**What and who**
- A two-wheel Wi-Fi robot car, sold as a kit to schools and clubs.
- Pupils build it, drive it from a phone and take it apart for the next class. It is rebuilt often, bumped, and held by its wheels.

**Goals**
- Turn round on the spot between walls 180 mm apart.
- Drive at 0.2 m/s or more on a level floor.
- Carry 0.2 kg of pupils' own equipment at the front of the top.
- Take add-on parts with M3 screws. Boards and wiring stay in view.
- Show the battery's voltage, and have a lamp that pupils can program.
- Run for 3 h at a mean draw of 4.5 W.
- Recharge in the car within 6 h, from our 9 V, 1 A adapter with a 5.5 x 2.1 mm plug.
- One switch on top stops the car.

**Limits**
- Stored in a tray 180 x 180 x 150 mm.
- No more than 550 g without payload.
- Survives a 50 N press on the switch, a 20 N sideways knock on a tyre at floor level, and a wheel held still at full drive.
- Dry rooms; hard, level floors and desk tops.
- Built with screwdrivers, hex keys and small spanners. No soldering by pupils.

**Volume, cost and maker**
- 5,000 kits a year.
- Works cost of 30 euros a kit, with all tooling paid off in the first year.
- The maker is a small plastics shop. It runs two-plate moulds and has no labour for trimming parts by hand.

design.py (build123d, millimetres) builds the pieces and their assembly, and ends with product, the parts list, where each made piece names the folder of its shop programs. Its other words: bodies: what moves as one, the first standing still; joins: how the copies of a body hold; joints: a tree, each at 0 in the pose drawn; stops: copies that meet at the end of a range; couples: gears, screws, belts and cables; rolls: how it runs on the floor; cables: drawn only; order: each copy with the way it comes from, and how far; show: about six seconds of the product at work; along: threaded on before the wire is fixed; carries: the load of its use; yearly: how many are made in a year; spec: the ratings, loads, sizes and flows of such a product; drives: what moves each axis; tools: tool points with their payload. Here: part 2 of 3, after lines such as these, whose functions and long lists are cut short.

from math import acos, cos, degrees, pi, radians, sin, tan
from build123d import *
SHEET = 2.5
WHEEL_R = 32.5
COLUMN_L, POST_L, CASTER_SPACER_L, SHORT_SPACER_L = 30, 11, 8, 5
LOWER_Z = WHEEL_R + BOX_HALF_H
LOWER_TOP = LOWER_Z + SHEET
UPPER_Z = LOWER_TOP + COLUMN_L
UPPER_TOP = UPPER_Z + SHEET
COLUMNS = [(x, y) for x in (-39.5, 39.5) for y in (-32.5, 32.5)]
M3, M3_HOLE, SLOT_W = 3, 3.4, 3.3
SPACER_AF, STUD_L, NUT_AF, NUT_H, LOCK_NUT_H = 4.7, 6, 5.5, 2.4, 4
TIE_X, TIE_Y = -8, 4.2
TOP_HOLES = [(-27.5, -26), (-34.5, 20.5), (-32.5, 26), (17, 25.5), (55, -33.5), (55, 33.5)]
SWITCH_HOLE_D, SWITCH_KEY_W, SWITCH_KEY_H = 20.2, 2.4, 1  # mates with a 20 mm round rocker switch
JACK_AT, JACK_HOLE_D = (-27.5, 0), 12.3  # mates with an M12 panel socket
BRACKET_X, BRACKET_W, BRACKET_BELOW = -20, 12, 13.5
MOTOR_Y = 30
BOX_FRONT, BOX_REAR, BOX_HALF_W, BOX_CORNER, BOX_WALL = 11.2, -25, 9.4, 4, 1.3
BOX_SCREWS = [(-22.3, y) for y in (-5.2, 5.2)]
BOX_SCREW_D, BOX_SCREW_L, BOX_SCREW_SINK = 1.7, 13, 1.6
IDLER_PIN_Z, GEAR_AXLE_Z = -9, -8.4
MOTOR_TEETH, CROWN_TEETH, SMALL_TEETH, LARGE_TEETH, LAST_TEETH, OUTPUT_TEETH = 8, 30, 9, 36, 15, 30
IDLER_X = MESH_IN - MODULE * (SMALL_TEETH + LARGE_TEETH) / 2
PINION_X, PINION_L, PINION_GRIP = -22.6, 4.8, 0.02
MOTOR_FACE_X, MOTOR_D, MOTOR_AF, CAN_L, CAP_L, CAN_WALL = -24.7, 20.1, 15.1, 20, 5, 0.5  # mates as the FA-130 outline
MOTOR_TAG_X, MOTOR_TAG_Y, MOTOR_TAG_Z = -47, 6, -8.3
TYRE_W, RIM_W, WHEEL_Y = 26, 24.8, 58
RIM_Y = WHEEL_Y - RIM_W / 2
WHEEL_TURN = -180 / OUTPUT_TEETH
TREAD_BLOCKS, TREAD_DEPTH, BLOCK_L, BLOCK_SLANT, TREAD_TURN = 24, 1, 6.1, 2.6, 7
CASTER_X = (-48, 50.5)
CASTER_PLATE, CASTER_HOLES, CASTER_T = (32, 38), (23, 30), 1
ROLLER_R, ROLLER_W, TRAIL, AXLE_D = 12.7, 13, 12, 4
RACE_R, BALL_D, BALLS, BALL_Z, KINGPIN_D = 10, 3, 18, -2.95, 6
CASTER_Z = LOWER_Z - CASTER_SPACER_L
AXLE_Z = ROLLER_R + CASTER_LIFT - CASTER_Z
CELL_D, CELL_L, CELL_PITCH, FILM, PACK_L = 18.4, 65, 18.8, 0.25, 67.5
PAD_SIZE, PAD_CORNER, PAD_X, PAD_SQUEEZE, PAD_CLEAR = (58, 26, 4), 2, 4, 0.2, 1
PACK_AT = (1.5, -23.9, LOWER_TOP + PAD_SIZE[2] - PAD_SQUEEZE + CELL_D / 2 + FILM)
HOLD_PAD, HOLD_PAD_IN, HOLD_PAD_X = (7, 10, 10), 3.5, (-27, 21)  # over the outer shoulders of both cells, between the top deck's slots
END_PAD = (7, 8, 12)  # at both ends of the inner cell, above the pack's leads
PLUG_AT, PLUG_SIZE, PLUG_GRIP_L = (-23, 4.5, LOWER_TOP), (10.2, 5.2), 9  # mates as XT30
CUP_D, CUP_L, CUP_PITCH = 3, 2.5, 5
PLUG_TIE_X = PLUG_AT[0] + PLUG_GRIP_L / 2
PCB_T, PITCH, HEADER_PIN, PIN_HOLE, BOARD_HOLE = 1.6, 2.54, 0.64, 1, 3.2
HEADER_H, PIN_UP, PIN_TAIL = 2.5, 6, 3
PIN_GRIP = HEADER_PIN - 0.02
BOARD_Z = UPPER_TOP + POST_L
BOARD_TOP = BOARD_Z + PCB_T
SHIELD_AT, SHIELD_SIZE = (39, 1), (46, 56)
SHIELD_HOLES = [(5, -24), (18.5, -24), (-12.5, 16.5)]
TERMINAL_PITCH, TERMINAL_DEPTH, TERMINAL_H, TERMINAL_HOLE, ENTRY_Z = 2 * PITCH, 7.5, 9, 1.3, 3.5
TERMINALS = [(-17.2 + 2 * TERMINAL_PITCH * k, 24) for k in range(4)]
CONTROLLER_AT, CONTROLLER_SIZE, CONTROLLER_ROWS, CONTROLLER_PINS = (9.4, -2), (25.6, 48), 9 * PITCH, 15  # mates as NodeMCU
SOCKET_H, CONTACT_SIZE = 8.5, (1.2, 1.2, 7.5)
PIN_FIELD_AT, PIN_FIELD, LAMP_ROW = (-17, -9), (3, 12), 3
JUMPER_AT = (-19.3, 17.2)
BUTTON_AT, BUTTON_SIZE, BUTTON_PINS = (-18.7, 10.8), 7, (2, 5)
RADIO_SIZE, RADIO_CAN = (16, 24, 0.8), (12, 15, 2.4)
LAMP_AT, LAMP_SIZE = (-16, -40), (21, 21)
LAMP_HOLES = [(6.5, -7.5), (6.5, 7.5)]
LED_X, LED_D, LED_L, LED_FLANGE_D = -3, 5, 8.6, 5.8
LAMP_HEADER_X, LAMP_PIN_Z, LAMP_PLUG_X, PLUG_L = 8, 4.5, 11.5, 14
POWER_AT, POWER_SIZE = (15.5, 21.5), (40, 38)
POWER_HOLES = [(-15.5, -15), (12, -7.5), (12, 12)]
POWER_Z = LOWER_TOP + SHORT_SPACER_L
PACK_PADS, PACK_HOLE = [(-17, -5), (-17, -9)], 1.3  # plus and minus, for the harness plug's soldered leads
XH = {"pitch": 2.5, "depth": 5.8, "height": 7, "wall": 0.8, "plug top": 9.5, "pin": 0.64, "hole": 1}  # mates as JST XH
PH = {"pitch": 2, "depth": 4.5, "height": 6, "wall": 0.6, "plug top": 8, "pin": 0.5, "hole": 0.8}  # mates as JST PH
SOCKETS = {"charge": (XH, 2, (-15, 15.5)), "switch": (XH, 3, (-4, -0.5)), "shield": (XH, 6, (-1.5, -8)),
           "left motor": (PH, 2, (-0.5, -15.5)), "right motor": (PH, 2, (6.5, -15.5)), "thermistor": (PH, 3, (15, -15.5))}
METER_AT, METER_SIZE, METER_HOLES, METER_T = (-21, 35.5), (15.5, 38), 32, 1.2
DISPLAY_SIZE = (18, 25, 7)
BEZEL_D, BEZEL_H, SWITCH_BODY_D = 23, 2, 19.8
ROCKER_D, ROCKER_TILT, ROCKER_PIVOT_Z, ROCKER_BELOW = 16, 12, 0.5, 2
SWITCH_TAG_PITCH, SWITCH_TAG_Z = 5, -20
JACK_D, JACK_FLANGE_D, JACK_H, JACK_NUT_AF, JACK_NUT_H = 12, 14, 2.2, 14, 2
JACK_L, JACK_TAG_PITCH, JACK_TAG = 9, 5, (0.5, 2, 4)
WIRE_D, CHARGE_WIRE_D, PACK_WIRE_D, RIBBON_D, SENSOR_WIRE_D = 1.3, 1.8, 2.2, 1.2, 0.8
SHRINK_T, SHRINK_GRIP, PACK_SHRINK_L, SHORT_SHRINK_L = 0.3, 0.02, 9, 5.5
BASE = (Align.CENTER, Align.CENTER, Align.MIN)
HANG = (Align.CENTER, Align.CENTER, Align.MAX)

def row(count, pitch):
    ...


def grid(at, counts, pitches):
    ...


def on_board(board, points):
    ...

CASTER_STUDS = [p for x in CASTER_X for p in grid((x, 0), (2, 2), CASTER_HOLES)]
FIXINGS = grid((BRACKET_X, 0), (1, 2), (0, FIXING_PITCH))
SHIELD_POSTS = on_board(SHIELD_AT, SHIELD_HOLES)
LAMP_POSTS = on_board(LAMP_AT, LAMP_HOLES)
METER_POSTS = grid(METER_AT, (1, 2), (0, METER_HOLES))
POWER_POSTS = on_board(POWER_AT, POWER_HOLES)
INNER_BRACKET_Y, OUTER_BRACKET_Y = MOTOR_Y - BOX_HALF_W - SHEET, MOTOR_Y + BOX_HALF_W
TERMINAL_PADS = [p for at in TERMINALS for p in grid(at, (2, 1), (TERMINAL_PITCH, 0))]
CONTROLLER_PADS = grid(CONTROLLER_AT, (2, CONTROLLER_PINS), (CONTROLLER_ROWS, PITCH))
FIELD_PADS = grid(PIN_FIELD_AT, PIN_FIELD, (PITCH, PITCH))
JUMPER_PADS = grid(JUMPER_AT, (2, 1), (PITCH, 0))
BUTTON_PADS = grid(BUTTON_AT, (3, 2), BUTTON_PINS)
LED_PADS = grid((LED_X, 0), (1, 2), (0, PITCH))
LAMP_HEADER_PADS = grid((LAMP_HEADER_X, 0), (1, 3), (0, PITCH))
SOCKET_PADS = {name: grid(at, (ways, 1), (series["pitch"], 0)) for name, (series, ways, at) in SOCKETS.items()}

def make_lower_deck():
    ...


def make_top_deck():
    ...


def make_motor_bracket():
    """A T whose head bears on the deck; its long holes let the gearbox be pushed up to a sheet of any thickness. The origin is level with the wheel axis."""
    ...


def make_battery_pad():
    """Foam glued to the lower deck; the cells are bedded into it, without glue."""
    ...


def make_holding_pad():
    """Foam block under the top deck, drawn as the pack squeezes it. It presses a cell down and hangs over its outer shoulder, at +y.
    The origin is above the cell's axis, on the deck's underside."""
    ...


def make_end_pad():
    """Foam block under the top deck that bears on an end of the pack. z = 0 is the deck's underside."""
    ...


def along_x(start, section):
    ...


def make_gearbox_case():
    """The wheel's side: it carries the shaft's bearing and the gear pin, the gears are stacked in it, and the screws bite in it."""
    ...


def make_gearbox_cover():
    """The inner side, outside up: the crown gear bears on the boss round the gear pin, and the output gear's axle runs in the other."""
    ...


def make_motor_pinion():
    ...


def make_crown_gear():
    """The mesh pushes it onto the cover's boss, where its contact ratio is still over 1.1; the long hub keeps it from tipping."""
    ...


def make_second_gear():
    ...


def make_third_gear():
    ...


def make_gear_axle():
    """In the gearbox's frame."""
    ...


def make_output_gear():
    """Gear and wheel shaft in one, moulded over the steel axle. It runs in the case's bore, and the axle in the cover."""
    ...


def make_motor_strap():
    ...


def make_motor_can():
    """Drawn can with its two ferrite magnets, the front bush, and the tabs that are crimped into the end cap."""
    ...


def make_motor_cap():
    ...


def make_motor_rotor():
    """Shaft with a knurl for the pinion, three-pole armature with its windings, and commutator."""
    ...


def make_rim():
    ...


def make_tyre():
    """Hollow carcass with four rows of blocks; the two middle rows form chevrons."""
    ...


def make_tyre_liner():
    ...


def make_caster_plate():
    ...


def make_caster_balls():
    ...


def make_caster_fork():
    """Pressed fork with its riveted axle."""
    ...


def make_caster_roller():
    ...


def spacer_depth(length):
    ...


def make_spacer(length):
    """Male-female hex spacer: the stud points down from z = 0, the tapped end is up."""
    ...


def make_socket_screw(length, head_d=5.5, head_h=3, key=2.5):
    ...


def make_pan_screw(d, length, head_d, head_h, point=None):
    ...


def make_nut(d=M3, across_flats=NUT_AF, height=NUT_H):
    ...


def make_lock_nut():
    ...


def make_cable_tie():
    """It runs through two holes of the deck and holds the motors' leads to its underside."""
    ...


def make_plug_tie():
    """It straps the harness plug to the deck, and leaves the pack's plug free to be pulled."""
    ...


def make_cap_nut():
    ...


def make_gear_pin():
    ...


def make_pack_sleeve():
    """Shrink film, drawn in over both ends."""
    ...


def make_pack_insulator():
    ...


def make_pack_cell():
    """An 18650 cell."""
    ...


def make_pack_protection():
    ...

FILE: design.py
def plug_section(inset=0):
    with BuildSketch() as section:
        with Locations((0, inset)):
            Rectangle(PLUG_SIZE[0] - 2 * inset, PLUG_SIZE[1] - 2 * inset, align=(Align.CENTER, Align.MIN))
        chamfer(section.vertices().group_by(Axis.X)[-1], 1.2 - inset / 2)
    return section.sketch


def plug_shell(way):
    """The grip of an XT30 plug with its two solder cups."""
    with BuildPart() as shell:
        extrude(along_x(0, plug_section()), amount=way * PLUG_GRIP_L)
        with BuildSketch(Plane.YZ.offset(way * PLUG_GRIP_L)):
            with Locations(grid((0, PLUG_SIZE[1] / 2), (2, 1), (CUP_PITCH, 0))):
                Circle(CUP_D / 2)
        extrude(amount=way * CUP_L)
        with Locations([(way * x, 0, PLUG_SIZE[1]) for x in (3, 4.5, 6)]):
            Box(0.7, 6, 0.3, align=HANG, mode=Mode.SUBTRACT)
    return shell.part


def make_pack_plug():
    with BuildPart() as plug:
        add(plug_shell(-1))
        extrude(along_x(0, plug_section(0.8)), amount=6)
    return plug.part


def make_harness_plug():
    with BuildPart() as plug:
        add(plug_shell(1))
        extrude(along_x(0, plug_section(0.8)), amount=6.2, mode=Mode.SUBTRACT)
    return plug.part


def make_cup_shrink(length, wire_d):
    """Heat-shrink tube over a solder cup and the end of its wire. z = 0 is the foot of the cup."""
    cup, wire = (CUP_D - SHRINK_GRIP) / 2, wire_d / 2
    inside = [(cup, 0), (cup, CUP_L), (wire, CUP_L + 1.5), (wire, length)]
    with BuildPart() as tube:
        with BuildSketch(Plane.XZ):
            Polygon(*inside, *((r + SHRINK_T, z) for r, z in reversed(inside)), align=None)
        revolve(axis=Axis.Z)
    return tube.part


def make_tag_shrink():
    """z = 0 is the foot of the tag."""
    with BuildPart() as tube:
        Cylinder(JACK_TAG[1] / 2 + SHRINK_T, SHORT_SHRINK_L, align=BASE)
        Box(JACK_TAG[0] - SHRINK_GRIP, JACK_TAG[1] - SHRINK_GRIP, JACK_TAG[2], align=BASE, mode=Mode.SUBTRACT)
        with Locations((0, 0, JACK_TAG[2])):
            Cylinder(CHARGE_WIRE_D / 2, SHORT_SHRINK_L, align=BASE, mode=Mode.SUBTRACT)
    return tube.part


def make_switch_body():
    tilt = radians(ROCKER_TILT)
    floor = ROCKER_PIVOT_Z - ROCKER_BELOW * cos(tilt) - ROCKER_D / 2 * sin(tilt)
    edge = SWITCH_BODY_D / 2
    with BuildPart() as body:
        Cylinder(BEZEL_D / 2, BEZEL_H, align=BASE)
        fillet(body.edges().group_by(Axis.Z)[-1], 1.5)
        Cylinder(edge, 9, align=HANG)
        Box(15, 10, 14, align=HANG)
        with Locations((SWITCH_HOLE_D / 2 + SWITCH_KEY_H - SWITCH_KEY_W / 2, 0)):
            Cylinder(SWITCH_KEY_W / 2 - 0.2, SHEET, align=HANG)
        with Locations([(x, 0, SWITCH_TAG_Z) for x in row(3, SWITCH_TAG_PITCH)]):
            Box(0.8, 4.8, 6, align=BASE)
        # Two sprung arms catch under the deck
        with Locations((0, 0, -0.6)), GridLocations(0, 2 * edge - 1.6, 1, 2):
            Box(5, 1.8, 7.6, align=HANG, mode=Mode.SUBTRACT)
        with BuildSketch(Plane.YZ):
            Polygon((edge - 0.9, -8.5), (edge - 0.2, -8.5), (edge + 0.6, -SHEET), (edge, -SHEET), (edge, -1), (edge - 0.7, -1), align=None)
            mirror(about=Plane.YZ)
        extrude(amount=1.8, both=True)
        with Locations((0, 0, floor)):
            Cylinder(ROCKER_D / 2 + 0.7, 10, align=BASE, mode=Mode.SUBTRACT)
        with Locations((0, 0, ROCKER_PIVOT_Z)):
            Cylinder(0.85, ROCKER_D + 3.2, rotation=(90, 0, 0), mode=Mode.SUBTRACT)
    return body.part


def make_switch_rocker():
    """The origin is its pivot."""
    with BuildPart() as rocker:
        with Locations((0, 0, -ROCKER_BELOW)):
            Cylinder(ROCKER_D / 2, ROCKER_BELOW + 5, align=BASE)
        with Locations((0, 0, 23)):
            Cylinder(20, 2 * ROCKER_D, rotation=(90, 0, 0), mode=Mode.SUBTRACT)
        Cylinder(0.8, ROCKER_D + 3, rotation=(90, 0, 0))
    return rocker.part


def make_charging_socket():
    """Takes a 5.5 x 2.1 mm plug. Its flange lies on the deck, and its nut goes on from below."""
    with BuildPart() as jack:
        Cylinder(JACK_FLANGE_D / 2, JACK_H, align=BASE)
        fillet(jack.edges().group_by(Axis.Z)[-1], 0.6)
        Cylinder(JACK_D / 2, JACK_L, align=HANG)
        chamfer(jack.edges().group_by(Axis.Z)[0], 0.5)
        with Locations([(x, 0, -JACK_L) for x in row(2, JACK_TAG_PITCH)]):
            Box(*JACK_TAG, align=HANG)
        with BuildSketch(Plane.XY.offset(JACK_H)):
            Circle(2.85)
            Circle(1, mode=Mode.SUBTRACT)
        extrude(amount=-9.5, mode=Mode.SUBTRACT)
        with Locations((0, 0, JACK_H)):
            Cylinder(2.85, 1.5, align=HANG, mode=Mode.SUBTRACT)
    return jack.part


# ---------------------------------------------------------------- boards and what stands on them

def bare_board(size, holes, thickness=PCB_T):
    """holes: {diameter: places}."""
    with BuildPart() as board:
        with BuildSketch():
            RectangleRounded(*size, 1)
            for d, places in holes.items():
                with Locations(places):
                    Circle(d / 2, mode=Mode.SUBTRACT)
        extrude(amount=thickness)
    return board.part


def make_motor_shield():
    return bare_board(SHIELD_SIZE, {BOARD_HOLE: SHIELD_HOLES, TERMINAL_HOLE: TERMINAL_PADS,
                                    PIN_HOLE: CONTROLLER_PADS + FIELD_PADS + JUMPER_PADS + BUTTON_PADS})


def make_lamp_board():
    return bare_board(LAMP_SIZE, {BOARD_HOLE: LAMP_HOLES, PIN_HOLE: LED_PADS + LAMP_HEADER_PADS})


def make_power_board():
    pins = {series["hole"]: [p for name, pads in SOCKET_PADS.items() if SOCKETS[name][0] is series for p in pads] for series in (XH, PH)}
    return bare_board(POWER_SIZE, {BOARD_HOLE: POWER_HOLES, PACK_HOLE: PACK_PADS} | pins)


def make_terminal_block():
    """Two ways, low enough for a USB plug to pass over it; the wires enter from +y."""
    half = TERMINAL_DEPTH / 2
    with BuildPart() as block:
        with BuildSketch(Plane.YZ):
            Polygon((-half, 0), (half, 0), (half, 6.5), (half - 1.2, TERMINAL_H), (-half + 1, TERMINAL_H), (-half, 6.5), align=None)
        extrude(amount=TERMINAL_PITCH - 0.04, both=True)
        with GridLocations(TERMINAL_PITCH, 0, 2, 1):
            Cylinder(0.5, PIN_TAIL + 0.5, align=HANG)
            with Locations((0, 0, TERMINAL_H)):
                Cylinder(1.9, 1.5, align=HANG, mode=Mode.SUBTRACT)
                Box(3.4, 0.7, 2.3, align=HANG, mode=Mode.SUBTRACT)
            with Locations((0, half, ENTRY_Z)):
                Box(3.2, 2 * half + 2, 3.4, mode=Mode.SUBTRACT)
    return block.part


def make_header_base(columns, rows):
    with BuildPart() as base:
        with BuildSketch():
            RectangleRounded(columns * PITCH, rows * PITCH, 0.4)
            with GridLocations(PITCH, PITCH, columns, rows):
                Rectangle(HEADER_PIN, HEADER_PIN, mode=Mode.SUBTRACT)
        extrude(amount=HEADER_H)
    return base.part


def make_header_pin():
    """z = 0 is the underside of the header's base."""
    with BuildPart() as pin:
        with Locations((0, 0, -PIN_TAIL)):
            Box(HEADER_PIN, HEADER_PIN, PIN_TAIL + HEADER_H + PIN_UP, align=BASE)
        chamfer(pin.faces().filter_by(Axis.Z).edges(), 0.15)
    return pin.part


def make_angled_pin():
    with BuildPart() as pin:
        with Locations((0, 0, -PIN_TAIL)):
            Box(HEADER_PIN, HEADER_PIN, PIN_TAIL + LAMP_PIN_Z + HEADER_PIN / 2, align=BASE)
        with Locations((0, 0, LAMP_PIN_Z)):
            Box(LAMP_PLUG_X - LAMP_HEADER_X + PIN_UP - 1, HEADER_PIN, HEADER_PIN, align=(Align.MIN, Align.CENTER, Align.CENTER))
    return pin.part


def make_controller_socket():
    with BuildPart() as socket:
        Box(PITCH, CONTROLLER_PINS * PITCH, SOCKET_H, align=BASE)
        with GridLocations(0, PITCH, 1, CONTROLLER_PINS):
            Box(*CONTACT_SIZE, align=BASE, mode=Mode.SUBTRACT)
            Box(PIN_HOLE, PIN_HOLE, SOCKET_H, align=BASE, mode=Mode.SUBTRACT)
    return socket.part


def make_socket_contact():
    """A box contact that grips one pin of the controller."""
    with BuildPart() as contact:
        Box(*CONTACT_SIZE, align=BASE)
        Box(HEADER_PIN, HEADER_PIN, PIN_TAIL, align=HANG)
        with Locations((0, 0, SOCKET_H)):
            Box(PIN_GRIP, PIN_GRIP, PIN_UP + 0.5, align=HANG, mode=Mode.SUBTRACT)
    return contact.part


def make_header_plug(ways, length):
    """A jumper cap, or the housing of a lead, that slides over a row of pins."""
    with BuildPart() as plug:
        Box(ways * PITCH, PITCH - 0.04, length, align=BASE)
        with GridLocations(PITCH, 0, ways, 1):
            Box(PIN_GRIP, PIN_GRIP, length, align=BASE, mode=Mode.SUBTRACT)
            if length > PIN_UP + 2:
                with Locations((0, 0, length)):
                    Box(1.8, 1.8, length - PIN_UP - 1, align=HANG, mode=Mode.SUBTRACT)
        with Locations(grid((0, 0), (ways - 1, 2), (PITCH, PITCH))):
            Box(0.3, 0.5, length, align=BASE, mode=Mode.SUBTRACT)
    return plug.part


def make_button_body():
    with BuildPart() as body:
        Box(BUTTON_SIZE, BUTTON_SIZE, 5, align=BASE)
        with GridLocations(*BUTTON_PINS, 3, 2):
            Cylinder(0.35, PIN_TAIL, align=HANG)
    return body.part


def make_button_cap():
    with BuildPart() as cap:
        Box(BUTTON_SIZE - 1, BUTTON_SIZE - 1, 0.6, align=BASE)
        Cylinder(2.2, 2, align=BASE)
        fillet(cap.edges().group_by(Axis.Z)[-1], 0.8)
    return cap.part


def make_controller_board():
    """NodeMCU board with its serial chip, regulator and two buttons."""
    width, length = CONTROLLER_SIZE
    pins = grid((0, 0), (2, CONTROLLER_PINS), (CONTROLLER_ROWS, PITCH))
    with BuildPart() as board:
        add(bare_board(CONTROLLER_SIZE, {0.9: pins, 3: grid((0, 0), (2, 2), (width - 5, length - 5))}))
        for x, y, size in ((3, 11, (5, 5, 0.9)), (-3.5, 5.5, (6.5, 3.5, 1.6)), (5, 4, (3.2, 1.6, 1.6)), (-5, 12, (3, 1.4, 1))):
            with Locations((x, y, PCB_T)):
                Box(*size, align=BASE)
        with Locations(grid((0, length / 2 - 3.5), (2, 1), (13, 0))), Locations((0, 0, PCB_T)):
            Box(3, 4, 1.5, align=BASE)
            Cylinder(0.9, 2.2, align=BASE)
    return board.part


def make_radio_module():
    with BuildPart() as module:
        Box(*RADIO_SIZE, align=BASE)
        with Locations(grid((0, 3), (2, 8), (RADIO_SIZE[0], 2))):
            Cylinder(0.45, RADIO_SIZE[2], align=BASE, mode=Mode.SUBTRACT)
    return module.part


def make_radio_can():
    with BuildPart() as can:
        Box(*RADIO_CAN, align=BASE)
        fillet(can.edges().filter_by(Axis.Z) + can.edges().group_by(Axis.Z)[-1], 0.5)
    return can.part


def make_usb_socket():
    """Mates as micro USB B."""
    with BuildPart() as socket:
        with BuildSketch(Plane.XZ) as shell:
            Polygon((-2.8, 0), (2.8, 0), (3.75, 1), (3.75, 2.45), (-3.75, 2.45), (-3.75, 1), align=None)
        extrude(amount=5)
        extrude(offset(shell.sketch, -0.3, mode=Mode.PRIVATE), amount=4, dir=(0, -1, 0), mode=Mode.SUBTRACT)
    return socket.part


def make_led():
    """A 5 mm lamp bent over to point along -x. The origin lies between its legs, on the board."""
    height, setback = LED_FLANGE_D / 2 + 0.1, 2.5
    with BuildPart() as led:
        with BuildSketch(Plane.YZ.offset(-setback)):
            with Locations((0, height)):
                Circle(LED_D / 2)
        extrude(amount=-LED_L)
        fillet(led.edges().group_by(Axis.X)[0], LED_D / 2 - 0.3)
        with BuildSketch(Plane.YZ.offset(-setback)):
            with Locations((0, height)):
                Circle(LED_FLANGE_D / 2)
        extrude(amount=-1)
        with GridLocations(0, PITCH, 1, 2), Locations((0.25, 0, height + 0.25)):
            Box(setback + 0.25, 0.5, 0.5, align=(Align.MAX, Align.CENTER, Align.MAX))
            Box(0.5, 0.5, height + PIN_TAIL, align=(Align.MAX, Align.CENTER, Align.MAX))
    return led.part


def key_places(series, ways):
    """A plug has a key at each outer way, so it enters no socket with more ways."""
    return grid((0, series["wall"] - series["depth"] / 2), (2, 1), ((ways - 1) * series["pitch"], 0))


def make_jst_socket(series, ways):
    width, depth, height, wall = (ways + 1) * series["pitch"], series["depth"], series["height"], series["wall"]
    with BuildPart() as socket:
        Box(width, depth, height, align=BASE)
        with Locations((0, 0, 2)):
            Box(width - 2 * wall, depth - 2 * wall, height, align=BASE, mode=Mode.SUBTRACT)
            with Locations(key_places(series, ways)):
                Box(1, 3 * wall, height, align=BASE, mode=Mode.SUBTRACT)
        with GridLocations(series["pitch"], 0, ways, 1):
            Box(series["pin"], series["pin"], PIN_TAIL, align=HANG)
    return socket.part


def make_jst_plug(series, ways):
    width, depth, top, wall = (ways + 1) * series["pitch"], series["depth"], series["plug top"], series["wall"]
    with BuildPart() as plug:
        with Locations((0, 0, 2)):
            Box(width - 2 * wall + 0.02, depth - 2 * wall + 0.02, top - 2, align=BASE)
            with Locations(key_places(series, ways)):
                Box(0.7, 2 * wall, top - 2, align=BASE)
        with Locations((0, 0, top)):
            Box(width, depth - 2 * wall, 1, align=HANG)
            with GridLocations(series["pitch"], 0, ways, 1):
                Box(series["pitch"] - 0.5, series["pitch"], 4, align=HANG, mode=Mode.SUBTRACT)
    return plug.part


def make_meter_board():
    return bare_board(METER_SIZE, {BOARD_HOLE: grid((0, 0), (1, 2), (0, METER_HOLES))}, METER_T)


def make_meter_display():
    with BuildPart() as display:
        Box(*DISPLAY_SIZE, align=BASE)
        fillet(display.edges().filter_by(Axis.Z), 0.4)
    return display.part


def make_meter_mask():
    """The dark face of the display, with the windows of three seven-segment digits."""
    with BuildPart() as mask:
        with BuildSketch():
            RectangleRounded(DISPLAY_SIZE[0] - 0.4, DISPLAY_SIZE[1] - 0.4, 0.4)
            with GridLocations(0, 7.4, 1, 3):
                with GridLocations(4.8, 0, 3, 1):
                    Rectangle(1.3, 3, mode=Mode.SUBTRACT)
                with GridLocations(4.8, 4.6, 2, 2):
                    Rectangle(3.8, 1.3, mode=Mode.SUBTRACT)
        extrude(amount=0.2)
    return mask.part


# ---------------------------------------------------------------- assembly

SIDES = (-1, 1)  # left, right
FLIP = Rot(180, 0, 0)
CONTROLLER_Z = SOCKET_H + HEADER_H
RADIO_Y = (RADIO_SIZE[1] - CONTROLLER_SIZE[1]) / 2
LAMP_PLUG_AT = (PIN_FIELD_AT[0], PIN_FIELD_AT[1] + row(PIN_FIELD[1], PITCH)[LAMP_ROW])
FIELD_PINS = PIN_FIELD[0] * PIN_FIELD[1]

if __name__ == "__main__":
    drives = [Location((0, side * MOTOR_Y, WHEEL_R), (-side * 90, 0, 0)) for side in SIDES]
    wheels = [place * Pos(0, 0, RIM_Y - MOTOR_Y) * Rot(0, 0, WHEEL_TURN) for place in drives]
    tyres = [Location((0, side * WHEEL_Y, WHEEL_R), (-90, 0, TREAD_TURN)) for side in SIDES]
    casters = [Pos(x, 0, CASTER_Z) for x in CASTER_X]
    shield, lamp = Pos(*SHIELD_AT, BOARD_TOP), Pos(*LAMP_AT, BOARD_TOP)
    power, meter, pack = Pos(*POWER_AT, POWER_Z + PCB_T), Pos(*METER_AT, BOARD_Z), Pos(PACK_AT)
    controller = shield * Pos(*CONTROLLER_AT, CONTROLLER_Z)
    posts = SHIELD_POSTS + LAMP_POSTS + METER_POSTS

    bracket, case, cover, strap = make_motor_bracket(), make_gearbox_case(), make_gearbox_cover(), make_motor_strap()
    pinion, crown, second, third, output = make_motor_pinion(), make_crown_gear(), make_second_gear(), make_third_gear(), make_output_gear()
    can, cap, rotor, gear_pin = make_motor_can(), make_motor_cap(), make_motor_rotor(), make_gear_pin()
    rim, tyre, liner = make_rim(), make_tyre(), make_tyre_liner()
    plate, balls, fork, roller = make_caster_plate(), make_caster_balls(), make_caster_fork(), make_caster_roller()
    column, post, caster_spacer, short_spacer = (make_spacer(n) for n in (COLUMN_L, POST_L, CASTER_SPACER_L, SHORT_SPACER_L))
    screw, column_screw = make_socket_screw(5), make_socket_screw(8, 6, 1, 2)
    motor_screw, box_screw = make_pan_screw(M3, 30, 5.6, 2.4), make_pan_screw(BOX_SCREW_D, BOX_SCREW_L, 3.2, 1.4, 0.7)
    nut, lock_nut, cap_nut, gear_axle = make_nut(), make_lock_nut(), make_cap_nut(), make_gear_axle()
    cell, insulator, holding_pad, end_pad = make_pack_cell(), make_pack_insulator(), make_holding_pad(), make_end_pad()
    terminal, pin, angled_pin, socket = make_terminal_block(), make_header_pin(), make_angled_pin(), make_controller_socket()
    strip, lead_plug = make_header_base(1, CONTROLLER_PINS), make_header_plug(3, PLUG_L)
    contact, tag_shrink = make_socket_contact(), make_tag_shrink()
    pack_shrink, harness_shrink = make_cup_shrink(PACK_SHRINK_L, PACK_WIRE_D), make_cup_shrink(SHORT_SHRINK_L, WIRE_D)
    cups = {(way, pole): Pos(PLUG_AT) * Location((way * PLUG_GRIP_L, pole * CUP_PITCH / 2, PLUG_SIZE[1] / 2), (0, way * 90, 0)) for way in SIDES for pole in SIDES}
    outlets = {name: power * Pos(*at) for name, (_, _, at) in SOCKETS.items()}
    motor_socket, motor_plug = make_jst_socket(PH, 2), make_jst_plug(PH, 2)

    assembly = Compound(children=[
        Pos(0, 0, LOWER_Z) * make_lower_deck(),  # Lower deck-1
        Pos(0, 0, UPPER_Z) * make_top_deck(),  # Top deck-1
        *[Pos(x, y, UPPER_Z) * FLIP * column for x, y in COLUMNS],  # Column
        *[Pos(x, y, LOWER_Z) * FLIP * column_screw for x, y in COLUMNS],  # Column screw
        *[Pos(x, y, UPPER_TOP) * cap_nut for x, y in COLUMNS],  # Cap nut

        *[place * case for place in drives],  # Gearbox case
        *[place * FLIP * cover for place in drives],  # Gearbox cover
        *[place * Pos(x, y, BOX_SCREW_SINK - BOX_HALF_W) * FLIP * box_screw for place in drives for x, y in BOX_SCREWS],  # Gearbox screw
        *[place * Pos(IDLER_X, 0, IDLER_PIN_Z) * gear_pin for place in drives],  # Gear pin
        *[place * can for place in drives],  # Motor can
        *[place * cap for place in drives],  # Motor end cap
        *[place * rotor for place in drives],  # Motor rotor
        *[place * strap for place in drives],  # Motor strap
        *[place * Location((PINION_X + PINION_L, 0, 0), (0, -90, 0)) * pinion for place in drives],  # Motor pinion
        *[place * Pos(IDLER_X, 0, 0) * crown for place in drives],  # Crown gear
        *[place * second for place in drives],  # Second gear
        *[place * Pos(IDLER_X, 0, 0) * third for place in drives],  # Third gear
        *[place * Rot(0, 0, WHEEL_TURN) * output for place in drives],  # Output gear
        *[place * Rot(0, 0, WHEEL_TURN) * gear_axle for place in drives],  # Gear axle
        *[Location((BRACKET_X, side * y + (side > 0) * SHEET, WHEEL_R), (90, 0, 0)) * bracket for side in SIDES for y in (INNER_BRACKET_Y, OUTER_BRACKET_Y)],  # Motor bracket
        *[place * Pos(x, y, BOX_HALF_W + SHEET) * motor_screw for place in drives for x, y in FIXINGS],  # Motor screw
        *[place * Pos(x, y, -BOX_HALF_W - SHEET) * FLIP * lock_nut for place in drives for x, y in FIXINGS],  # Motor nut
        Pos(TIE_X, 0, LOWER_Z) * make_cable_tie(),  # Cable tie-1
        *[place * rim for place in wheels],  # Rim
        *[place * tyre for place in tyres],  # Tyre
        *[place * liner for place in tyres],  # Tyre liner

        *[place * plate for place in casters],  # Caster plate
        *[place * Pos(0, 0, BALL_Z) * balls for place in casters],  # Caster ball ring
        *[place * fork for place in casters],  # Caster fork
        *[place * Location((TRAIL, 0, AXLE_Z), (90, 0, 0)) * roller for place in casters],  # Caster roller
        *[Pos(x, y, LOWER_Z) * FLIP * caster_spacer for x, y in CASTER_STUDS],  # Caster spacer
        *[Pos(x, y, LOWER_TOP) * nut for x, y in CASTER_STUDS],  # Caster nut
        *[Pos(x, y, CASTER_Z - CASTER_T) * FLIP * screw for x, y in CASTER_STUDS],  # Caster screw

        Pos(PAD_X, PACK_AT[1], LOWER_TOP) * make_battery_pad(),  # Battery pad-1
        *[Pos(x, PACK_AT[1] + side * CELL_PITCH / 2, UPPER_Z) * Rot(0, 0, 90 * side - 90) * holding_pad for x in HOLD_PAD_X for side in SIDES],  # Holding pad
        *[Pos(PACK_AT[0] + side * (PACK_L / 2 - PAD_SQUEEZE + END_PAD[0] / 2), PACK_AT[1] + CELL_PITCH / 2, UPPER_Z) * end_pad for side in SIDES],  # End pad
        pack * make_pack_sleeve(),  # Pack sleeve-1
        *[pack * Rot(0, 0, turn) * insulator for turn in (0, 180)],  # Pack insulator
        *[pack * Location((0, side * CELL_PITCH / 2, 0), (0, side * 90, 0)) * cell for side in SIDES],  # Pack cell
        pack * make_pack_protection(),  # Pack protection board-1
        Pos(PLUG_AT) * make_pack_plug(),  # Pack plug-1
        Pos(PLUG_AT) * make_harness_plug(),  # Harness plug-1
        cups[-1, -1] * pack_shrink,  # Red shrink tube-1
        cups[-1, 1] * pack_shrink,  # Black shrink tube-1
        *[cups[1, pole] * harness_shrink for pole in SIDES],  # Harness shrink tube
        Pos(PLUG_TIE_X, PLUG_AT[1], LOWER_Z) * make_plug_tie(),  # Plug tie-1

        power * Pos(0, 0, -PCB_T) * make_power_board(),  # Power board-1
        *[Pos(x, y, LOWER_TOP) * short_spacer for x, y in POWER_POSTS],  # Short spacer
        outlets["charge"] * make_jst_socket(XH, 2),  # Two-pin socket-1
        outlets["charge"] * make_jst_plug(XH, 2),  # Two-pin plug-1
        outlets["switch"] * make_jst_socket(XH, 3),  # Three-pin socket-1
        outlets["switch"] * make_jst_plug(XH, 3),  # Three-pin plug-1
        outlets["shield"] * make_jst_socket(XH, 6),  # Six-pin socket-1
        outlets["shield"] * make_jst_plug(XH, 6),  # Six-pin plug-1
        *[outlets[name] * motor_socket for name in ("left motor", "right motor")],  # Motor socket
        *[outlets[name] * motor_plug for name in ("left motor", "right motor")],  # Motor plug
        outlets["thermistor"] * make_jst_socket(PH, 3),  # Thermistor socket-1
        outlets["thermistor"] * make_jst_plug(PH, 3),  # Thermistor plug-1

        Pos(0, 0, UPPER_TOP) * make_switch_body(),  # Switch body-1
        Location((0, 0, UPPER_TOP + ROCKER_PIVOT_Z), (0, ROCKER_TILT, 0)) * make_switch_rocker(),  # Switch rocker-1
        Pos(*JACK_AT, UPPER_TOP) * make_charging_socket(),  # Charging socket-1
        Pos(*JACK_AT, UPPER_Z) * FLIP * make_nut(JACK_D, JACK_NUT_AF, JACK_NUT_H),  # Socket nut-1
        *[Pos(*JACK_AT, UPPER_TOP - JACK_L) * Pos(x, 0) * FLIP * tag_shrink for x in row(2, JACK_TAG_PITCH)],  # Tag shrink tube

        *[Pos(x, y, UPPER_TOP) * post for x, y in posts],  # Post
        *[Pos(x, y, UPPER_Z) * FLIP * nut for x, y in posts],  # Post nut
        *[Pos(x, y, LOWER_Z) * FLIP * nut for x, y in POWER_POSTS],  # Post nut
        *[Pos(x, y, BOARD_TOP) * screw for x, y in SHIELD_POSTS + LAMP_POSTS],  # Board screw
        *[Pos(x, y, BOARD_Z + METER_T) * screw for x, y in METER_POSTS],  # Board screw
        *[power * Pos(*at) * screw for at in POWER_HOLES],  # Board screw

        shield * Pos(0, 0, -PCB_T) * make_motor_shield(),  # Motor shield-1
        *[shield * Pos(*at) * terminal for at in TERMINALS],  # Terminal block
        *[shield * Pos(*CONTROLLER_AT) * Pos(x, 0) * socket for x in row(2, CONTROLLER_ROWS)],  # Controller socket
        *[shield * Pos(*at) * contact for at in CONTROLLER_PADS],  # Socket contact
        shield * Pos(*PIN_FIELD_AT) * make_header_base(*PIN_FIELD),  # Pin field base-1
        *[shield * Pos(*at) * pin for at in FIELD_PADS],  # Field pin
        shield * Pos(*JUMPER_AT) * make_header_base(2, 1),  # Jumper base-1
        *[shield * Pos(*at) * pin for at in JUMPER_PADS],  # Jumper pin
        shield * Pos(*JUMPER_AT, HEADER_H) * make_header_plug(2, PIN_UP + 0.3),  # Jumper cap-1
        shield * Pos(*BUTTON_AT) * make_button_body(),  # Push switch-1
        shield * Pos(*BUTTON_AT, 5) * make_button_cap(),  # Push switch cap-1

        controller * make_controller_board(),  # Controller board-1
        *[controller * Pos(x, 0) * FLIP * strip for x in row(2, CONTROLLER_ROWS)],  # Controller strip
        *[shield * Pos(*at, CONTROLLER_Z) * FLIP * pin for at in CONTROLLER_PADS],  # Controller pin
        controller * Pos(0, RADIO_Y, PCB_T) * make_radio_module(),  # Radio module-1
        controller * Pos(0, RADIO_Y + 3.5, PCB_T + RADIO_SIZE[2]) * make_radio_can(),  # Radio can-1
        controller * Pos(0, CONTROLLER_SIZE[1] / 2 + 0.6, PCB_T) * make_usb_socket(),  # USB socket-1

        lamp * Pos(0, 0, -PCB_T) * make_lamp_board(),  # Lamp board-1
        lamp * Pos(LED_X, 0) * make_led(),  # Lamp-1
        lamp * Pos(LAMP_HEADER_X, 0) * make_header_base(1, 3),  # Lamp header base-1
        *[lamp * Pos(*at) * angled_pin for at in LAMP_HEADER_PADS],  # Lamp header pin
        lamp * Location((LAMP_PLUG_X, 0, LAMP_PIN_Z), (0, 90, 90)) * lead_plug,  # Lead plug-1
        shield * Pos(*LAMP_PLUG_AT, HEADER_H) * lead_plug,  # Lead plug-2

        meter * make_meter_board(),  # Meter board-1
        meter * Pos(0, 0, METER_T) * make_meter_display(),  # Meter display-1
        meter * Pos(0, 0, METER_T + DISPLAY_SIZE[2]) * make_meter_mask(),  # Meter mask-1
    ])


# ---------------------------------------------------------------- product

UP, DOWN = (0, 0, 1), (0, 0, -1)
RED, BLACK = "#d8203c plastic", "black plastic"
YELLOW = "#e8cc10 plastic"


def copies(name, *numbers):
    return [f"{name}-{n}" for n in numbers]


def span(name, count, first=1):
    return copies(name, *range(first, first + count))


def lead(finish, start, start_way, points, end, end_way, d=WIRE_D):
    """A wire on the chassis that runs smoothly through points from one terminal to another."""
    line = [Vector(p) for p in (start, *points, end)]
    ways = [Vector(start_way), *((b - a).normalized() * (c - b).length + (c - b).normalized() * (b - a).length for a, b, c in zip(line, line[1:], line[2:])), Vector(end_way)]
    return {"d": d, "finish": finish, "through": [["chassis", list(p), list(w.normalized())] for p, w in zip(line, ways)]}


def board_way(at, height=0):
    return *on_board(POWER_AT, [at])[0], POWER_Z + PCB_T + height


def plug_way(name, way):
    return board_way(SOCKET_PADS[name][way], SOCKETS[name][0]["plug top"] - 1)


def terminal_way(way):
    return *on_board(SHIELD_AT, TERMINAL_PADS)[way], BOARD_TOP + ENTRY_Z


def motor_leads(side, socket):
    """Both leads run under the deck through the tie, up through its cable hole, and over into their plug on the power board."""
    leads = []
    for k, finish in enumerate((RED, BLACK)):
        tag = (MOTOR_TAG_X, side * (MOTOR_Y + MOTOR_TAG_Z), WHEEL_R + (1 - 2 * k) * MOTOR_TAG_Y)
        lane, end = side * WIRE_D * (0.5 + k), plug_way(socket, k)
        under = [(-38, side * 18, 27.5), (-29, side * 11, 32), (-21, side * 4.5, 39)] if k else [(-45, side * 12, 38.5), (-36, side * 4, 38.5)]
        tied = [(x, lane, LOWER_Z - WIRE_D / 2 - drop) for x, drop in ((TIE_X - 6, 0.5), (TIE_X, 0), (TIE_X + 6, 0.5))]
        sag = [(end[0] - 8.5, lane, 50 - 0.7 * end[0]), (end[0] - 3, -1.5, 47 - 0.4 * end[0])]
        over = [(end[0], y, z) for y, z in ((-1, 51.5), (-4, 63.5), (-2.5, 67.5), (1, 69), (4.5, 67.5))]
        leads.append(lead(finish, tag, (1, -side * 0.3, 0) if k else (0, -side, 0), under + tied + sag + over, end, DOWN))
    return leads


def shield_core(k, terminal, finish):
    """One core of the six-way lead. They lie one above another in a slack loop toward the rear, rise through the top deck's slots and arch into the terminals."""
    start, end = plug_way("shield", k), terminal_way(terminal)
    level, (x, y) = 73 - WIRE_D * k, (15.5, 44 - 3 * terminal) if terminal < 2 else (26.5, 32.5 + 2.5 * terminal)
    rise = level - start[2]
    loop = [(start[0] + 0.3 * rise + 1, start[1], start[2] + 0.7 * rise + 0.5), (start[0] + rise + 4, start[1], level), (44, 10.5, level), (52.5, 18, level), (45, 26, level)]
    back = [(x + 7, 25, level), (x + 1.5, 28, level), (x, y - 7, level), (x, y, UPPER_Z)]
    arch = [(x + 0.5, y + 3, 88), ((x + 2 * end[0]) / 3, (y + 36) / 2, end[2] - 0.5), (end[0], 30.5, end[2])]
    return lead(finish, start, UP, loop + back + arch, end, (0, -1, 0))


def meter_lead(k, finish):
    """It stays on the top deck: its bare end goes down through a slot, up through a hole, and into the shield's VIN or GND terminal."""
    end, step = terminal_way(6 + k), (k - 0.5) * 1.4
    hole = (TOP_HOLES[-1][0] + step, TOP_HOLES[-1][1])
    way = [(-3 + k, 21.5 + 2 * k, 87 + k), (1.5, 23.5 + 2 * k, UPPER_TOP - 1), (5.5, 25.5 + 2 * k, 72.5), (16.5, 28.5 + step, 74.5), (27, 28 + step, 75), (39, 28.5 + step, 74.5),
           (49, 29.5 + step / 2, 71.5 - 1.5 * step), (*hole, UPPER_Z), (hole[0], hole[1] + 1, 81.5), (end[0], 35, end[2] - 3.5), (end[0], 30.5, end[2])]
    return lead(finish, (METER_EDGE, 19.5 + 2.5 * k, BOARD_Z + METER_T / 2), (1, 0.1, 0), way, end, (0, -1, 0))


def ribbon_core(k, finish):
    """One core of the ribbon that loops from the lamp over the shield to the pin field."""
    step, side = (k - 1) * RIBBON_D, (k - 1) * PITCH
    start = (LAMP_AT[0] + LAMP_PLUG_X + PLUG_L - 2, LAMP_AT[1] - side, BOARD_TOP + LAMP_PIN_Z)
    x, y = on_board(SHIELD_AT, [LAMP_PLUG_AT])[0]
    top = BOARD_TOP + HEADER_H + PLUG_L
    way = [(start[0] + 3, start[1], start[2]), (17, -35 - step, 101), (17 + step, -27.5, 111), (17 + step, -14, 117.5), (19 + step, -1, 123 + step / 2),
           (26, 7, 123.5 + step), (31 + step, 5, 118.5 + step), (28 + step, -5, 115.5), (x + side + 0.5, y + 2, 112.5), (x + side, y, top)]
    return lead(finish, start, (1, 0, 0), way, (x + side, y, top - 2), DOWN, RIBBON_D)


def cup(way, pole):
    return PLUG_AT[0] + way * (PLUG_GRIP_L + CUP_L), PLUG_AT[1] + pole * CUP_PITCH / 2, PLUG_AT[2] + PLUG_SIZE[1] / 2


def switch_tag(k):
    return row(3, SWITCH_TAG_PITCH)[k], 2.4, UPPER_TOP + SWITCH_TAG_Z + 1.5


def jack_tag(k):
    return JACK_AT[0] + row(2, JACK_TAG_PITCH)[k], JACK_AT[1], UPPER_TOP - JACK_L - JACK_TAG[2]


def thread(male, d, pitch, start, end):
    return {"male": male, "d": d, "pitch": pitch, "from": [0, 0, start], "to": [0, 0, end]}


def spacer_piece(length, finish="brass"):
    return {"bought": f"hex spacer M3 x {length} + {STUD_L}, male-female", "material": "brass C360", "finish": finish,
            "threads": [thread(True, M3, 0.5, 0, -STUD_L), thread(False, M3, 0.5, length, length - spacer_depth(length))]}


def made(folder, material, finish):
    return {"folder": folder, "material": material, "finish": finish}

def bought(name, material, finish, grams):
    return {"bought": name, "material": material, "finish": finish, "grams": grams}


def put(names, way=UP, travel=20):
    return {"put": names if isinstance(names, list) else [names], "from": list(way), "travel": travel}


def first(*names):
    return {"put": list(names)}


def hinge(name, at, axis, on="chassis", **more):
    return {"name": name, "type": "hinge", "on": on, "moves": name, "at": list(at), "axis": list(axis), **more}


MOTOR = "size 130 DC motor with knurled shaft, 3 to 6 V, 10800 rpm, 1 A at stall"
CASTER = "swivel caster, 25 mm roller, plate 38 x 32"
PACK = "2S lithium-ion battery pack 7.4 V 2000 mAh with protection board and 10k thermistor"
SWITCH = "round rocker switch 20 mm, lit, 12 V 6 A"
CONTROLLER = "NodeMCU ESP8266 Wi-Fi module, 5 V 0.4 W"
METER = "two-wire voltmeter module, 0.36 inch, 3 to 30 V"
PIN_FIELD_UNIT, JUMPER_UNIT, LAMP_HEADER_UNIT = "pin header 3 x 12, 2.54 mm", "pin header 1 x 2, 2.54 mm", "angled pin header 1 x 3, 2.54 mm"
SOCKET_UNIT = "socket strip 1 x 15, 2.54 mm"
BUTTON = "latching push switch 7 x 7, 30 V 0.3 A"

pieces = {
    "Lower deck": made("lower_deck", "acrylic", "clear"),
    "Top deck": made("top_deck", "acrylic", "clear"),
    "Motor bracket": made("motor_bracket", "acrylic", "clear"),
    "Gearbox case": made("gearbox_case", "ABS", YELLOW),
    "Gearbox cover": made("gearbox_cover", "ABS", YELLOW),
    "Motor pinion": made("motor_pinion", "acetal (POM)", "white plastic"),
    "Crown gear": made("crown_gear", "PA6", "white plastic"),
    "Second gear": made("second_gear", "acetal (POM)", "white plastic"),
    "Third gear": made("third_gear", "PA6", "white plastic"),
    "Output gear": made("output_gear", "acetal (POM)", "white plastic"),
    "Motor strap": made("motor_strap", "PP", "#cfcfb8 plastic"),
    "Rim": made("rim", "PVC", YELLOW),
    "Tyre": made("tyre", "rubber NR", "black rubber"),
    "Tyre liner": made("tyre_liner", "foam", "dark grey foam"),
    "Battery pad": made("battery_pad", "foam", "light grey foam"),
    "Motor shield": made("motor_shield", "FR4", "black plastic"),
    "Lamp board": made("lamp_board", "FR4", "black plastic"),
    "Power board": made("power_board", "FR4", "#a02020 plastic"),

    "Column": spacer_piece(COLUMN_L),
    "Post": spacer_piece(POST_L),
    "Caster spacer": spacer_piece(CASTER_SPACER_L),
    "Short spacer": spacer_piece(SHORT_SPACER_L),
    "Column screw": bought("wafer-head socket screw M3 x 8", "bolt steel 23MnB4", "zinc steel", 0.6) | {"threads": [thread(True, M3, 0.5, 0, -8)]},
    "Cap nut": bought("nylon cap nut M3", "PA6", BLACK, 0.15) | {"threads": [thread(False, M3, 0.5, 0, 4.5)]},
    "Caster screw": {"bought": "ISO4762 M3x5", "finish": "blackened steel"},
    "Board screw": {"bought": "ISO4762 M3x5", "finish": "blackened steel"},
    "Motor screw": {"bought": "ISO7045 M3x30", "finish": "zinc steel"},
    "Gearbox screw": {"bought": "TAPPING 1.7x13", "finish": "zinc steel"},
    "Gear pin": {"bought": "ISO2338 2x20"},
    "Gear axle": bought("knurled axle 2 x 24, hardened and ground", "bearing steel 100Cr6", "steel", 0.6),
    "Cable tie": bought("plastic-coated wire tie 2.5 x 40 mm", "PVC", BLACK, 0.2),
    "Plug tie": bought("plastic-coated wire tie 2.5 x 55 mm", "PVC", BLACK, 0.25),
    "Motor nut": {"bought": "ISO10511 M3", "finish": "zinc steel"},
    "Caster nut": {"bought": "ISO4032 M3", "finish": "zinc steel"},
    "Post nut": {"bought": "ISO4032 M3", "finish": "blackened steel"},

    "Motor can": bought(MOTOR, "steel DC01", "zinc steel", 9),
    "Motor end cap": bought(MOTOR, "PA6", BLACK, 1.5),
    "Motor rotor": bought(MOTOR, "electrical steel M400-50A", "steel", 6.5),
    "Caster plate": bought(CASTER, "steel DC01", "zinc steel", 10),
    "Caster ball ring": bought(CASTER, "bearing steel 100Cr6", "chrome", 2),
    "Caster fork": bought(CASTER, "steel DC01", "zinc steel", 10),
    "Caster roller": bought(CASTER, "PP", "white plastic", 4.5),

    "Pack sleeve": bought(PACK, "PVC", "#1c50b4 plastic", 2),
    "Pack insulator": bought(PACK, "card", "#14201a plastic", 0.4),
    "Pack cell": bought(PACK, "steel DC01", "nickel", 45),
    "Pack protection board": bought(PACK, "FR4", "green plastic", 2),
    "Holding pad": bought("foam block 7 x 10 x 10 mm, self-adhesive on one side", "foam", "light grey foam", 0.1),
    "End pad": bought("foam block 7 x 8 x 12 mm, self-adhesive on one side", "foam", "light grey foam", 0.1),
    "Pack plug": bought("XT30 plug, female, 15 A", "PA6", "#e8b010 plastic", 1),
    "Harness plug": bought("XT30 plug, male, 15 A", "PA6", "#e8b010 plastic", 1),
    "Red shrink tube": bought(f"heat-shrink tube 4 mm x {PACK_SHRINK_L}, red", "LDPE", RED, 0.03),
    "Black shrink tube": bought(f"heat-shrink tube 4 mm x {PACK_SHRINK_L}, black", "LDPE", BLACK, 0.03),
    "Harness shrink tube": bought(f"heat-shrink tube 3.5 mm x {SHORT_SHRINK_L}, black", "LDPE", BLACK, 0.02),
    "Tag shrink tube": bought(f"heat-shrink tube 3 mm x {SHORT_SHRINK_L}, black", "LDPE", BLACK, 0.02),
    "Switch body": bought(SWITCH, "PA6", BLACK, 4),
    "Switch rocker": bought(SWITCH, "PC", "#e88a10 plastic", 1),
    "Charging socket": bought("DC panel socket 5.5 x 2.1 mm, M12, 12 V 3 A", "PA6", BLACK, 2.5) | {"threads": [thread(True, JACK_D, 1, 0, -JACK_L)]},
    "Socket nut": bought("panel nut M12 x 1", "brass C360", "nickel", 1) | {"threads": [thread(False, JACK_D, 1, 0, JACK_NUT_H)]},

    "Two-pin socket": bought("JST XH header, 2 ways, 3 A", "PA6", "white plastic", 0.3),
    "Two-pin plug": bought("JST XH plug, 2 ways, 3 A", "PA6", "white plastic", 0.2),
    "Three-pin socket": bought("JST XH header, 3 ways, 3 A", "PA6", "white plastic", 0.4),
    "Three-pin plug": bought("JST XH plug, 3 ways, 3 A", "PA6", "white plastic", 0.3),
    "Six-pin socket": bought("JST XH header, 6 ways, 3 A", "PA6", "white plastic", 0.7),
    "Six-pin plug": bought("JST XH plug, 6 ways, 3 A", "PA6", "white plastic", 0.5),
    "Motor socket": bought("JST PH header, 2 ways, 2 A", "PA6", "white plastic", 0.15),
    "Motor plug": bought("JST PH plug, 2 ways, 2 A", "PA6", "white plastic", 0.1),
    "Thermistor socket": bought("JST PH header, 3 ways, 2 A", "PA6", "white plastic", 0.2),
    "Thermistor plug": bought("JST PH plug, 3 ways, 2 A", "PA6", "white plastic", 0.15),
    "Terminal block": bought("low screw terminal block, 2 ways, 5.08 mm, 10 A", "PA6", "#1478d2 plastic", 1.8),
    "Controller socket": bought(SOCKET_UNIT, "PBT-GF30", BLACK, 0.6),
    "Socket contact": bought(SOCKET_UNIT, "brass C260", "nickel", 0.04),
    "Pin field base": bought(PIN_FIELD_UNIT, "PBT-GF30", BLACK, 0.8),
    "Field pin": bought(PIN_FIELD_UNIT, "brass C260", "nickel", 0.04),
    "Jumper base": bought(JUMPER_UNIT, "PBT-GF30", BLACK, 0.05),
    "Jumper pin": bought(JUMPER_UNIT, "brass C260", "nickel", 0.04),
    "Jumper cap": bought("jumper cap, 2.54 mm", "PBT-GF30", BLACK, 0.1),
    "Push switch": bought(BUTTON, "PA6", BLACK, 0.5),
    "Push switch cap": bought(BUTTON, "acetal (POM)", "white plastic", 0.1),
    "Controller board": bought(CONTROLLER, "FR4", "#55524a plastic", 4.5),
    "Controller strip": bought(CONTROLLER, "PBT-GF30", BLACK, 0.3),
    "Controller pin": bought(CONTROLLER, "brass C260", "nickel", 0.04),
    "Radio module": bought(CONTROLLER, "FR4", "#55524a plastic", 0.8),
    "Radio can": bought(CONTROLLER, "nickel silver", "nickel", 0.7),
    "USB socket": bought(CONTROLLER, "stainless steel 304", "nickel", 0.2),
    "Lamp": bought("red LED 5 mm, 2 V 20 mA, legs bent", "PC", "#d01830 plastic", 0.3),
    "Lamp header base": bought(LAMP_HEADER_UNIT, "PBT-GF30", BLACK, 0.07),
    "Lamp header pin": bought(LAMP_HEADER_UNIT, "brass C260", "nickel", 0.05),
    "Lead plug": bought("crimp housing 1 x 3, 2.54 mm", "PBT-GF30", BLACK, 0.4),
    "Meter board": bought(METER, "FR4", "#2c5878 plastic", 2),
    "Meter display": bought(METER, "ABS", "#c8c6be plastic", 3),
    "Meter mask": bought(METER, "PET", "#404244 plastic", 0.1),
}

bodies = {"chassis": ["Lower deck-1"], "switch": ["Switch rocker-1"]}
joints = [hinge("switch", (0, 0, UPPER_TOP + ROCKER_PIVOT_Z), (0, 1, 0), range=[-2 * ROCKER_TILT, 0], holds_by=["Switch rocker-1", "Switch body-1"])]
joins, couples, drive_list, order = [], [], [], []

for n, (name, side) in enumerate(zip(("left", "right"), SIDES), 1):
    out, back = (0, side, 0), (0, -side, 0)
    axle, idler = (0, side * MOTOR_Y, WHEEL_R), (IDLER_X, side * MOTOR_Y, WHEEL_R)
    bodies |= {f"{name} wheel": [f"Output gear-{n}", f"Gear axle-{n}", f"Rim-{n}", f"Tyre-{n}", f"Tyre liner-{n}"], f"{name} third gear": [f"Third gear-{n}"],
               f"{name} second gear": [f"Second gear-{n}"], f"{name} crown gear": [f"Crown gear-{n}"], f"{name} rotor": [f"Motor rotor-{n}", f"Motor pinion-{n}"]}
    joints += [hinge(f"{name} wheel", axle, (0, 1, 0)), hinge(f"{name} third gear", idler, (0, 1, 0)), hinge(f"{name} second gear", axle, (0, 1, 0)),
               hinge(f"{name} crown gear", idler, (0, 1, 0)), hinge(f"{name} rotor", (MOTOR_FACE_X, side * MOTOR_Y, WHEEL_R), (1, 0, 0))]
    couples += [
        {"follows": f"{name} third gear", "drive": f"{name} wheel", "ratio": -OUTPUT_TEETH / LAST_TEETH, "between": [f"Third gear-{n}", f"Output gear-{n}"]},
        {"follows": f"{name} second gear", "drive": f"{name} third gear", "ratio": -LARGE_TEETH / SMALL_TEETH, "between": [f"Second gear-{n}", f"Third gear-{n}"]},
        {"follows": f"{name} crown gear", "drive": f"{name} second gear", "ratio": -LARGE_TEETH / SMALL_TEETH, "between": [f"Crown gear-{n}", f"Second gear-{n}"]},
        {"follows": f"{name} rotor", "drive": f"{name} crown gear", "ratio": -side * CROWN_TEETH / MOTOR_TEETH, "between": [f"Motor pinion-{n}", f"Crown gear-{n}"]}]
    # The motor gives 4.5 mN m an ampere above its idle 0.15 A. At the bridge's limit of 0.5 A that is 1.6 mN m, times 120, at an efficiency of two thirds;
    # 10800 rpm over 120 is 540 degrees a second
    drive_list.append({"joint": f"{name} wheel", "by": [f"Motor can-{n}", f"Motor rotor-{n}"], "rated": 0.04, "peak": 0.12, "speed": 540, "brake": False})
    joins += [[f"Motor pinion-{n}", f"Motor rotor-{n}", "press"], [f"Rim-{n}", f"Output gear-{n}", "press"], [f"Tyre-{n}", f"Rim-{n}", "snap"],
              [f"Motor strap-{n}", f"Gearbox case-{n}", "snap"], [f"Motor strap-{n}", f"Gearbox cover-{n}", "snap"],
              [f"Gear pin-{n}", f"Gearbox case-{n}", "press"], [f"Output gear-{n}", f"Gear axle-{n}", "overmould"]]
    order += [
        {"group": f"{name} motor", "steps": [first(f"Motor can-{n}", f"Motor end cap-{n}", f"Motor rotor-{n}"), put(f"Motor pinion-{n}", (1, 0, 0), 10)]},
        {"group": f"{name} output shaft", "steps": [first(f"Gear axle-{n}"), put(f"Output gear-{n}", out)]},
        # The case lies on its face with the shaft hanging through, so that each gear drops onto a pin that already stands
        {"group": f"{name} gearmotor", "steps": [
            first(f"Gearbox case-{n}"), put(f"Gear pin-{n}", back, 25), put(f"@{name} output shaft", back, 25), put(f"Third gear-{n}", back),
            put(f"Second gear-{n}", back), put(f"@{name} motor", back, 25), put(f"Crown gear-{n}", back), put(f"Gearbox cover-{n}", back, 25),
            put(span("Gearbox screw", 2, 2 * n - 1), back), put(f"Motor strap-{n}", (-1, 0, 0), 30)]},
        {"group": f"{name} tyre", "steps": [first(f"Tyre-{n}"), put(f"Tyre liner-{n}", out, 30)]},
        {"group": f"{name} road wheel", "steps": [first(f"Rim-{n}"), put(f"@{name} tyre", out, 30)]}]

for n, (name, x) in enumerate(zip(("front", "rear"), CASTER_X), 1):
    bodies |= {f"{name} swivel": [f"Caster fork-{n}"], f"{name} roller": [f"Caster roller-{n}"]}
    joints += [hinge(f"{name} swivel", (x, 0, CASTER_Z + BALL_Z), UP), hinge(f"{name} roller", (x + TRAIL, 0, CASTER_Z + AXLE_Z), (0, 1, 0), f"{name} swivel")]

SOCKET_COPIES = ["Two-pin socket-1", "Three-pin socket-1", "Six-pin socket-1", *span("Motor socket", 2), "Thermistor socket-1"]
PLUG_COPIES = [name.replace("socket", "plug") for name in SOCKET_COPIES]
PACK_SHRINKS = ["Red shrink tube-1", "Black shrink tube-1"]

joins += [
    ["Cable tie-1", "Lower deck-1", "tie"], ["Battery pad-1", "Lower deck-1", "glue"],
    *([pad, "Top deck-1", "glue"] for pad in span("Holding pad", 4) + span("End pad", 2)),
    ["Pack plug-1", "Harness plug-1", "press"], ["Plug tie-1", "Harness plug-1", "tie"], ["Plug tie-1", "Lower deck-1", "tie"], ["Switch body-1", "Top deck-1", "snap"],
    *([tube, "Pack plug-1", "press"] for tube in PACK_SHRINKS), *([tube, "Harness plug-1", "press"] for tube in span("Harness shrink tube", 2)),
    *([tube, "Charging socket-1", "press"] for tube in span("Tag shrink tube", 2)),
    ["Meter display-1", "Meter board-1", "solder"], ["Meter mask-1", "Meter display-1", "glue"],
    *([socket, "Power board-1", "solder"] for socket in SOCKET_COPIES), *([plug, socket, "press"] for plug, socket in zip(PLUG_COPIES, SOCKET_COPIES)),
    *([part, "Motor shield-1", "solder"] for part in span("Terminal block", 4) + span("Socket contact", 2 * CONTROLLER_PINS) + ["Push switch-1"]),
    *([pin, "Motor shield-1", "solder"] for pin in span("Field pin", FIELD_PINS) + span("Jumper pin", 2)),
    *([part, "Lamp board-1", "solder"] for part in ["Lamp-1", *span("Lamp header pin", 3)]),
    *([pin, "Controller board-1", "solder"] for pin in span("Controller pin", 2 * CONTROLLER_PINS)),
    *(["Pack protection board-1", cell, "glue"] for cell in span("Pack cell", 2)),
    *([pin, "Jumper cap-1", "press"] for pin in span("Jumper pin", 2)),
    *([pin, "Lead plug-1", "press"] for pin in span("Lamp header pin", 3)),
    *([f"Field pin-{k * PIN_FIELD[1] + LAMP_ROW + 1}", "Lead plug-2", "press"] for k in range(3)),
    *([f"Controller pin-{n}", f"Socket contact-{n}", "press"] for n in range(1, 2 * CONTROLLER_PINS + 1))]

order += [
    {"group": "power board", "steps": [first("Power board-1"), put(SOCKET_COPIES)]},
    {"group": "shield", "steps": [
        first("Motor shield-1"), put(span("Controller socket", 2) + span("Socket contact", 2 * CONTROLLER_PINS)),
        put(["Pin field base-1"] + span("Field pin", FIELD_PINS)),
        put(["Jumper base-1"] + span("Jumper pin", 2)), put(["Push switch-1", "Push switch cap-1"]),
        put(copies("Terminal block", 1, 3)), put(copies("Terminal block", 2, 4)), put("Jumper cap-1")]},
    {"group": "lamp module", "steps": [first("Lamp board-1"), put("Lamp-1"), put(["Lamp header base-1"] + span("Lamp header pin", 3))]},
    {"group": "harness plug", "steps": [first("Harness plug-1"), put(span("Harness shrink tube", 2), (1, 0, 0), 10)]},
    {"group": "pack plug", "steps": [first("Pack plug-1"), put(PACK_SHRINKS, (-1, 0, 0), 10)]},
    {"group": "top", "steps": [
        first("Top deck-1"), put(["Switch body-1", "Switch rocker-1"], UP, 25), put("Charging socket-1"), put("Socket nut-1", DOWN), put(span("Tag shrink tube", 2), DOWN, 10),
        put(span("Post", 7)), put(span("Post nut", 7), DOWN), put(span("Holding pad", 4) + span("End pad", 2), DOWN), put("@shield"), put("@lamp module"), put(["Meter board-1", "Meter display-1", "Meter mask-1"]),
        put(span("Board screw", 7)),
        put(["Controller board-1", *span("Controller strip", 2), *span("Controller pin", 2 * CONTROLLER_PINS), "Radio module-1", "Radio can-1", "USB socket-1"]),
        put("Lead plug-1", (1, 0, 0), 7), put("Lead plug-2")]},
    first("Lower deck-1"), put(span("Column", 4)), put(span("Column screw", 4), DOWN),
    put(span("Caster spacer", 8), DOWN), put(span("Caster nut", 8)), put(span("Short spacer", 3)), put(span("Post nut", 3, 8), DOWN),
    put(span("Motor bracket", 4), UP, 35)]
for n, (name, side) in enumerate(zip(("left", "right"), SIDES), 1):
    order += [put(f"@{name} gearmotor", DOWN, 30), put(span("Motor screw", 2, 2 * n - 1), (0, side, 0), 35), put(span("Motor nut", 2, 2 * n - 1), (0, -side, 0), 8)]
order += [
    *(put([f"Caster plate-{n}", f"Caster ball ring-{n}", f"Caster fork-{n}", f"Caster roller-{n}"], DOWN) for n in (1, 2)),
    put(span("Caster screw", 8), DOWN), {"put": ["Cable tie-1"], "in_place": "threaded"}, put("@power board"), put(span("Board screw", 3, 8)),
    put("@harness plug"), {"put": ["Plug tie-1"], "in_place": "threaded"},
    put("Battery pad-1"), put(["Pack sleeve-1", *span("Pack insulator", 2), *span("Pack cell", 2), "Pack protection board-1"], UP, 35),
    # The top deck is held 40 mm up, on the slack of its three leads, while their plugs go in; the pack is plugged in last, from the front
    put(PLUG_COPIES), put("@top", UP, 40), put(span("Cap nut", 4)), put("@pack plug", (-1, 0, 0), 35),
    put("@left road wheel", (0, -1, 0)), put("@right road wheel", (0, 1, 0))]

PACK_END = PACK_AT[0] - PACK_L / 2
METER_EDGE = METER_AT[0] + METER_SIZE[0] / 2
